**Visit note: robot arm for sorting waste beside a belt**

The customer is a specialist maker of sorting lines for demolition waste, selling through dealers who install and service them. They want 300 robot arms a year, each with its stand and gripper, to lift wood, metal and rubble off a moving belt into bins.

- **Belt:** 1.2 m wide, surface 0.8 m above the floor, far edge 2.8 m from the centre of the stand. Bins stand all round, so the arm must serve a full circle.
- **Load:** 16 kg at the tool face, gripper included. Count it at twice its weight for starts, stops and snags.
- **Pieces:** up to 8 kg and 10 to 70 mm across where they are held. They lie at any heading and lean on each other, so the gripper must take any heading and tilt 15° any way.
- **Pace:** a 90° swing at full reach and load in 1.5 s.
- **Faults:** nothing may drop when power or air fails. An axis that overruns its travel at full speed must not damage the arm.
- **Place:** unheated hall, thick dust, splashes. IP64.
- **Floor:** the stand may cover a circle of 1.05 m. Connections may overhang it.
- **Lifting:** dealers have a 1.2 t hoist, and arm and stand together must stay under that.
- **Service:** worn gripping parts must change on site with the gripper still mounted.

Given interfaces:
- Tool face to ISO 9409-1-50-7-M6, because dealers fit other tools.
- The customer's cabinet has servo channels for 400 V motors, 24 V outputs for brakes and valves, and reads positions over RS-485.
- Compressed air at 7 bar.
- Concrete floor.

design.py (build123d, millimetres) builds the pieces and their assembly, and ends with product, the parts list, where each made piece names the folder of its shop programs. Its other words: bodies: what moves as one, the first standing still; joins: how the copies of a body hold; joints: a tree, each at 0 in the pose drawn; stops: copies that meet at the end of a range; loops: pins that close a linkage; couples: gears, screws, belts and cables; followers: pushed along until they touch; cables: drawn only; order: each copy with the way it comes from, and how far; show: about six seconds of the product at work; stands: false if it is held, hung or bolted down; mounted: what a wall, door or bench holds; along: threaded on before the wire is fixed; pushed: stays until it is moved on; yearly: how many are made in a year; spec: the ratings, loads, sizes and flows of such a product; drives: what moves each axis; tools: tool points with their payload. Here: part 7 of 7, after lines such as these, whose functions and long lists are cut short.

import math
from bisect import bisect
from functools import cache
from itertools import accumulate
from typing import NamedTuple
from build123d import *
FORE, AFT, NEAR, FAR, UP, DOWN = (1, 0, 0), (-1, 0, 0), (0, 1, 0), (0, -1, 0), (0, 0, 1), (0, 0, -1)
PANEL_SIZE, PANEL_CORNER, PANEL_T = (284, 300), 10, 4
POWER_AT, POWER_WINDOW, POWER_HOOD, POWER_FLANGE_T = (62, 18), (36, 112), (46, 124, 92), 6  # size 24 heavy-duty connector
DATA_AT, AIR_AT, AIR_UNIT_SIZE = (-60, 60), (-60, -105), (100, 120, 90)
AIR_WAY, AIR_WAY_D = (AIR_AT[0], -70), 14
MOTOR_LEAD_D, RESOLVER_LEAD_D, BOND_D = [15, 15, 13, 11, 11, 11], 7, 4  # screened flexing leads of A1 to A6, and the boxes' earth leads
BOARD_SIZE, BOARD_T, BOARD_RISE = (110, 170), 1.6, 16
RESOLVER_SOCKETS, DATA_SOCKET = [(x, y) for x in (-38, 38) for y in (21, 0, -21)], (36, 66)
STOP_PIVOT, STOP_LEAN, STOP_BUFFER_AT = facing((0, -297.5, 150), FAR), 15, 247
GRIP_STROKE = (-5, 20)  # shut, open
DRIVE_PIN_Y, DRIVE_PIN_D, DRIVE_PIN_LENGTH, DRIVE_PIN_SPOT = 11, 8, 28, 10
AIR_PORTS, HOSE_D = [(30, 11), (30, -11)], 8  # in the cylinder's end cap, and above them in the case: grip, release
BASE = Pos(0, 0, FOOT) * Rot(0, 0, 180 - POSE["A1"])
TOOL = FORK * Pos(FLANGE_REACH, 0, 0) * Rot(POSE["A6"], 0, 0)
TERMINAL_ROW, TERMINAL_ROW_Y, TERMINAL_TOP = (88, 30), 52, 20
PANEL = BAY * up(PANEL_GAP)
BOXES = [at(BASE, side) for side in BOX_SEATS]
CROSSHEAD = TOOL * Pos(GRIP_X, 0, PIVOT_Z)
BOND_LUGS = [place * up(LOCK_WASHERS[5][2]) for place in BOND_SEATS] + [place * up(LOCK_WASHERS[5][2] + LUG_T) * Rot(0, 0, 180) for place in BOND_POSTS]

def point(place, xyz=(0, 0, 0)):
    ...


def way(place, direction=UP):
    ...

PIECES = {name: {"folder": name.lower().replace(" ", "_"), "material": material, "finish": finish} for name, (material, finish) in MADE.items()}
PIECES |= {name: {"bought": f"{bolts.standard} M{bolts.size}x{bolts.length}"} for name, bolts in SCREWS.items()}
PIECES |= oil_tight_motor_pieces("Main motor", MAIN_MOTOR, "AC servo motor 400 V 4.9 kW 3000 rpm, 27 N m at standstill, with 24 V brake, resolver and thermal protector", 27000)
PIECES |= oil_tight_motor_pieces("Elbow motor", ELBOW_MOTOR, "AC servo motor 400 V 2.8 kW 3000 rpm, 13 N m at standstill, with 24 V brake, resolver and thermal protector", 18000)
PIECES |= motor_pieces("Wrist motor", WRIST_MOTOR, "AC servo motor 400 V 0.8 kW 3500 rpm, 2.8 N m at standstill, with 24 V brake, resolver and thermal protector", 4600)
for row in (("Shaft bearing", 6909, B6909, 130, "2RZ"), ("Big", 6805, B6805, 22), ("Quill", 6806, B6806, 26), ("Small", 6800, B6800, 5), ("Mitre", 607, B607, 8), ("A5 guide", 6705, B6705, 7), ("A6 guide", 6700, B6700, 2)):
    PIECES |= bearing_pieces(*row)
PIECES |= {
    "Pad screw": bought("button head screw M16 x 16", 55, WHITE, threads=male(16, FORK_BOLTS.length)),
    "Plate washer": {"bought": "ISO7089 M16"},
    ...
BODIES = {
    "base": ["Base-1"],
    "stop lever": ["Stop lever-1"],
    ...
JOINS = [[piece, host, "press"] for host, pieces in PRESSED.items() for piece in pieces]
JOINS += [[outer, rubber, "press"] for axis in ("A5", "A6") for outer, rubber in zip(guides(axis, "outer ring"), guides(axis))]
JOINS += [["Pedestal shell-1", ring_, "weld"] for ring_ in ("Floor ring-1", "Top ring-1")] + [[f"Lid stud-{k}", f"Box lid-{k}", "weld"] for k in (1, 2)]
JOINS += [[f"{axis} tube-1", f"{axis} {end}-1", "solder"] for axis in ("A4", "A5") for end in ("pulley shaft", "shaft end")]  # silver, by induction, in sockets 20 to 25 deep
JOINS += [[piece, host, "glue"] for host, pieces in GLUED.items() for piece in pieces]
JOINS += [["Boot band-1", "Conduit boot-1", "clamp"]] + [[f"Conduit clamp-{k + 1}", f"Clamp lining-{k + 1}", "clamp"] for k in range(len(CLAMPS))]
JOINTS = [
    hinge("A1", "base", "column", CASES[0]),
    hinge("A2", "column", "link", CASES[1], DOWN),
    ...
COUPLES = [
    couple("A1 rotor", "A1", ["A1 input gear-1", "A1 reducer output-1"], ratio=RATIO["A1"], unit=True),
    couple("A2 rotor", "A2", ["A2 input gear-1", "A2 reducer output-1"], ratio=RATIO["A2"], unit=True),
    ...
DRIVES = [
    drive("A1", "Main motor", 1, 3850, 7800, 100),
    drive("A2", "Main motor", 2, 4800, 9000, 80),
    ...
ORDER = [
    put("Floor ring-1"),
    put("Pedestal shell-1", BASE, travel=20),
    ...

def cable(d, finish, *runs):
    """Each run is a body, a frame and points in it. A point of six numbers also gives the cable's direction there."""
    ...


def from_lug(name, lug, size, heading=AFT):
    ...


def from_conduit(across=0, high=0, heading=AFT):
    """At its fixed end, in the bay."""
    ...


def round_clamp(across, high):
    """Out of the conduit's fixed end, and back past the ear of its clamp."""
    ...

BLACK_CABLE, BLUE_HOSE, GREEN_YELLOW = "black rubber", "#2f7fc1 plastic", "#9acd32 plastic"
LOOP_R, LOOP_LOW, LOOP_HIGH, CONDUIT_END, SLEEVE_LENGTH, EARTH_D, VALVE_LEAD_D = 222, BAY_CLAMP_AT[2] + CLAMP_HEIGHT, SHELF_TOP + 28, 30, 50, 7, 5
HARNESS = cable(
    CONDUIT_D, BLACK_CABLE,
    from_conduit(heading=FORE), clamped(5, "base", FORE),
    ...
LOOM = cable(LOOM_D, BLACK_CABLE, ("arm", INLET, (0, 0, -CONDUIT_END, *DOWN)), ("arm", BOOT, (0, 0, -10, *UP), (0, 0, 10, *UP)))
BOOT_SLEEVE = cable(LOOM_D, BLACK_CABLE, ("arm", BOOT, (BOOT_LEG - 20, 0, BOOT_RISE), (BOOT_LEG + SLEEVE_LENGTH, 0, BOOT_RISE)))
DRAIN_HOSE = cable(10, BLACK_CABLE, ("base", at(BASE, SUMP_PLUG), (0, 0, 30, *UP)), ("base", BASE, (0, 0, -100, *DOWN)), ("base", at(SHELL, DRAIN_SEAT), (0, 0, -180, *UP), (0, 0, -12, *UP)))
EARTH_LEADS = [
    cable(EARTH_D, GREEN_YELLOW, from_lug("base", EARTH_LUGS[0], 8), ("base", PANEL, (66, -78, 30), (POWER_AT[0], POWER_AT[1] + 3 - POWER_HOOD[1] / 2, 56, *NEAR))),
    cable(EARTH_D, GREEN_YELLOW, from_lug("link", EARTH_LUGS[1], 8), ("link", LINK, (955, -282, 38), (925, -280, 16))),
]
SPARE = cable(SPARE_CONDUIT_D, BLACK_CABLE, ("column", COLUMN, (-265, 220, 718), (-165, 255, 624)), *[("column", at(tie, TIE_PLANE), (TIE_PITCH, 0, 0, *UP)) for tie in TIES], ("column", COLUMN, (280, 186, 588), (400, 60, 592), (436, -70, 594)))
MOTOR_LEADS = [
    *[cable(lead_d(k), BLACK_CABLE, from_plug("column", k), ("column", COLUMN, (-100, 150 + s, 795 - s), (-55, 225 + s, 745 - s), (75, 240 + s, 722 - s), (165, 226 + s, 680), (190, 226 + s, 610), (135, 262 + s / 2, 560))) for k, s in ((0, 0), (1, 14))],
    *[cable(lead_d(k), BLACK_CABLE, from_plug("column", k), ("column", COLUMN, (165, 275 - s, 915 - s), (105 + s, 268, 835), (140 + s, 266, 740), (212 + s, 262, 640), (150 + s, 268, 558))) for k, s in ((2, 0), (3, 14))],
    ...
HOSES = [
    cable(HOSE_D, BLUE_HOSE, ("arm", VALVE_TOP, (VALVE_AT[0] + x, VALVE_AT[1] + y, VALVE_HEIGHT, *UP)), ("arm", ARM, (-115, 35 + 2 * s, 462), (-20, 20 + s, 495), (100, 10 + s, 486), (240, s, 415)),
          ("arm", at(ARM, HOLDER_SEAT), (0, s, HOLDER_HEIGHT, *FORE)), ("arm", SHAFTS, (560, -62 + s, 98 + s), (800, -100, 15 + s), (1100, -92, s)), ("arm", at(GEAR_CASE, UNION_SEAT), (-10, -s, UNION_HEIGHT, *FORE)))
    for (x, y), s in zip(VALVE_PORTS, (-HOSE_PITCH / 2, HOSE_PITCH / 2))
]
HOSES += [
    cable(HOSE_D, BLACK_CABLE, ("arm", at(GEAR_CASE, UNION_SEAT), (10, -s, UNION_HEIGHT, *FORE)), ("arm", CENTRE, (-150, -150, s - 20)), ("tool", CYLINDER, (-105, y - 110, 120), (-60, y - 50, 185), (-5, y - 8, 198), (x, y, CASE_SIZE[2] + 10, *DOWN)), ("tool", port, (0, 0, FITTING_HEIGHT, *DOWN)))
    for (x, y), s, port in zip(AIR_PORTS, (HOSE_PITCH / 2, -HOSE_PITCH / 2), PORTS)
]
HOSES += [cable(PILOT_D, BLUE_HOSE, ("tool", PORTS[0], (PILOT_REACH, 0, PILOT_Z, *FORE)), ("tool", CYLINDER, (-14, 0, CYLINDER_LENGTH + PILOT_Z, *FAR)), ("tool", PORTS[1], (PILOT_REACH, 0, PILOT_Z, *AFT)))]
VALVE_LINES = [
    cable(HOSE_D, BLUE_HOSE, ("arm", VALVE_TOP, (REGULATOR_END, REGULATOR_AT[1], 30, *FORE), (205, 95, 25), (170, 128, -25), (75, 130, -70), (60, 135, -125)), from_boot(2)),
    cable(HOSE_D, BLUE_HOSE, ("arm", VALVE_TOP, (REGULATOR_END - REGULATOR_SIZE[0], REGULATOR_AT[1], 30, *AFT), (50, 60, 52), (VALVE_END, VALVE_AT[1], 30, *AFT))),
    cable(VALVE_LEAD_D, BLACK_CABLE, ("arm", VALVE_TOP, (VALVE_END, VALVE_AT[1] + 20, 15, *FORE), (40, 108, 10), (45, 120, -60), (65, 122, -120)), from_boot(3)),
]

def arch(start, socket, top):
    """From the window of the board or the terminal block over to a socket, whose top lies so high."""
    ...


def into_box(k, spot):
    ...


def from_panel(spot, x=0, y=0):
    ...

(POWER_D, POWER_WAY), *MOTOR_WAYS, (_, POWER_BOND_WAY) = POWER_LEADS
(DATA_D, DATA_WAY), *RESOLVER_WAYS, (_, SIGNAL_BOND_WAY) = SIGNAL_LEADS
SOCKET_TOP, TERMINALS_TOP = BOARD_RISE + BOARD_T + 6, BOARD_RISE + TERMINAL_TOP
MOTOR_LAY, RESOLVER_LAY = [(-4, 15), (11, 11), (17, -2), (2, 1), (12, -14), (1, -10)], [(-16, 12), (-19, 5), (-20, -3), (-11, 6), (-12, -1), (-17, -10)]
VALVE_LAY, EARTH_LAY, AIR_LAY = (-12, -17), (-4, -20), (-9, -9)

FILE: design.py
BAY_LINES = [
    cable(POWER_D, BLACK_CABLE, from_panel(POWER_AT, y=POWER_WAY[1]), into_box(0, POWER_WAY)),
    *[cable(d, BLACK_CABLE, from_conduit(*lay), into_box(0, spot)) for lay, (d, spot) in zip(MOTOR_LAY, MOTOR_WAYS)],
    cable(DATA_D, BLACK_CABLE, from_panel(DATA_AT), into_box(1, DATA_WAY), ("base", BOXES[1], *arch(DATA_WAY, DATA_SOCKET, SOCKET_TOP))),
    *[cable(d, BLACK_CABLE, round_clamp(*lay), into_box(1, spot)) for lay, (d, spot) in zip(RESOLVER_LAY, RESOLVER_WAYS)],
    cable(VALVE_LEAD_D, BLACK_CABLE, round_clamp(*VALVE_LAY), ("base", PANEL, (DATA_AT[0], DATA_AT[1] + 7, -12, *UP))),
    cable(EARTH_D, GREEN_YELLOW, from_conduit(*EARTH_LAY), ("base", PANEL, (POWER_AT[0], POWER_AT[1] + 48, -12, *UP))),
    cable(HOSE_D, BLUE_HOSE, from_conduit(*AIR_LAY), ("base", BASE, (-355, 68, 105), (-345, 20, 195), (-360, -52, 236)), ("base", PANEL, (*AIR_WAY, -10, *UP), (*AIR_WAY, PANEL_T, *UP))),
]
# In the boxes the sheaths end, and the cores run on to their terminals and sockets.
TAILS = [cable(4, BLACK_CABLE, ("base", BOXES[1], (*spot, BOARD_RISE, *UP), *arch(spot, socket, SOCKET_TOP))) for (_, spot), socket in zip(RESOLVER_WAYS, RESOLVER_SOCKETS)]
TAILS += [cable(5, BLACK_CABLE, ("base", BOXES[0], (*spot, BOARD_RISE, *UP), *arch(spot, (1.5 * spot[0], side * TERMINAL_ROW_Y), TERMINALS_TOP)))
          for spot, side in [(POWER_WAY, 1), (POWER_WAY, -1), *((spot, math.copysign(1, spot[1])) for _, spot in MOTOR_WAYS)]]
BONDS = [cable(BOND_D, GREEN_YELLOW, from_panel(POWER_AT, 8 - 16 * k, 14), into_box(k, spot), ("base", BOXES[k], (14, 48, 52), (44, 86, 42)), from_lug("base", BOND_LUGS[k + 4], 5, FORE)) for k, spot in enumerate((POWER_BOND_WAY, SIGNAL_BOND_WAY))]
BONDS += [cable(BOND_D, GREEN_YELLOW, from_lug("base", BOND_LUGS[k], 5), ("base", place, (-59, 67, 29), (-53, 40, 48), (-38, 90, 64)), from_lug("base", BOND_LUGS[k + 2], 5, FORE)) for k, place in enumerate(BOXES)]

# Electrics. The cabinet, with its fuses, six drive channels, stop buttons, guard switch and contactors, is left out; a stop brakes the axes and cuts the drives.
# Rail 1: 600 V DC link from three-phase 400 V, 32 A, fed by the drives through the power connector and the terminal block in the near box.
#   A1, A2: 40 A peak each, 4 x 4 mm2 lead with brake pair; A3: 24 A peak, 4 x 2.5 mm2; A4, A5, A6: 8 A peak each, 4 x 1 mm2.
# Rail 2: 24 V, 6 A, from the cabinet's brake outputs, by a pair in each motor lead: six brakes, which hold without current.
# Rail 3: 24 V, 1 A, through the data connector to the resolver board in the far box (0.3 A, fuse 0.75 A). The cabinet's battery keeps this rail up
#   until the braked axes stand; the board then stores the turn counts. Each motor has a four-pair lead to the board, three for its resolver and one for its
#   thermal protector. The board sends positions and a hot motor to the cabinet by RS-485. Its lamps are read with the lid off.
# Rail 4: 24 V, 0.25 A, from six of the cabinet's outputs, through seven more poles of the data connector and a lead of their own to the valve terminal.
# Earth: 16 mm2 from the power connector to the lug on the base and, in the conduit, to the lug on the link arm; 6 mm2 to each box and on to its lid;
#   column and arm by the motors' earth cores.
# Air: 6 bar by the air unit, the regulator and the valves to the gripper's cylinder. If the air fails or a hose tears, the check valve on the cylinder keeps
#   the grip; pressure in the release line opens it, and the button in the case's top vents it by hand.
# All leads and the air hose run in one conduit, which rolls in the base, follows the link arm and ends in the arm housing; a sleeve takes them past the shaft guard to the boot.
# The conduit is clamped at both ends of its loop in the base, and on each side of A2 and A3.
# The lines fill 61% of its bore, in a bundle 47 across, and are drawn only from where they leave it
CABLES = [HARNESS, LOOM, BOOT_SLEEVE, SPARE, DRAIN_HOSE, *EARTH_LEADS, *MOTOR_LEADS, *HOSES, *VALVE_LINES, *BAY_LINES, *TAILS, *BONDS]

product = {
    "name": "Waste sorting robot arm",
    "yearly": 300,
    "pieces": PIECES,
    "bodies": BODIES,
    "joins": JOINS,
    "joints": JOINTS,
    "couples": COUPLES,
    "stops": [{"joint": "A1 stop", "at": 2 * STOP_LEAN * k, "between": ["Stop lever-1", f"A1 buffer-{k + 1}"]} for k in (0, 1)],
    "followers": [{"joint": "A1 stop", "between": ["Stop lever-1", "Stop dog-1"], "pushed": True}],
    "loops": [{"type": "slot", "between": [name, "crosshead"], "at": point(CROSSHEAD, (0, side * DRIVE_PIN_Y, 0)), "axis": way(TOOL, FORE), "along": way(TOOL, NEAR)} for name, side in (("near finger", 1), ("far finger", -1))],
    "drives": DRIVES,
    "tools": [{"on": "Tool flange-1", "at": point(TOOL), "payload_kg": 16}],
    "cables": CABLES,
    "order": ORDER,
    "show": [
        {"move": {"A1": -35, "A2": 45, "A3": -35, "A4": -90, "A5": -31, "A6": 90}, "seconds": 1.5},
        {"move": {"A1": 20, "A2": 5, "A3": -35, "A4": 0, "A5": 20, "A6": 0}, "seconds": 1.5},
        {"move": {"A1": 150, "A2": 50, "A3": -30, "A4": -90, "A5": 35, "A6": 90}, "seconds": 2.2},
        {"move": {"grip": GRIP_STROKE[1]}, "seconds": 0.4},
        {"move": {"scrap": 400}, "seconds": 0.4},
    ],
    "stands": False,
    "mounted": ["Floor ring-1"],
    "spec": {
        "grams": 960000,
        "mates": [["Tool flange-1", "PCD 50"]],
        "loads": [{"on": "Gripper body-1", "newtons": 320, "way": list(DOWN)}],  # the payload at 2 g
    },
}
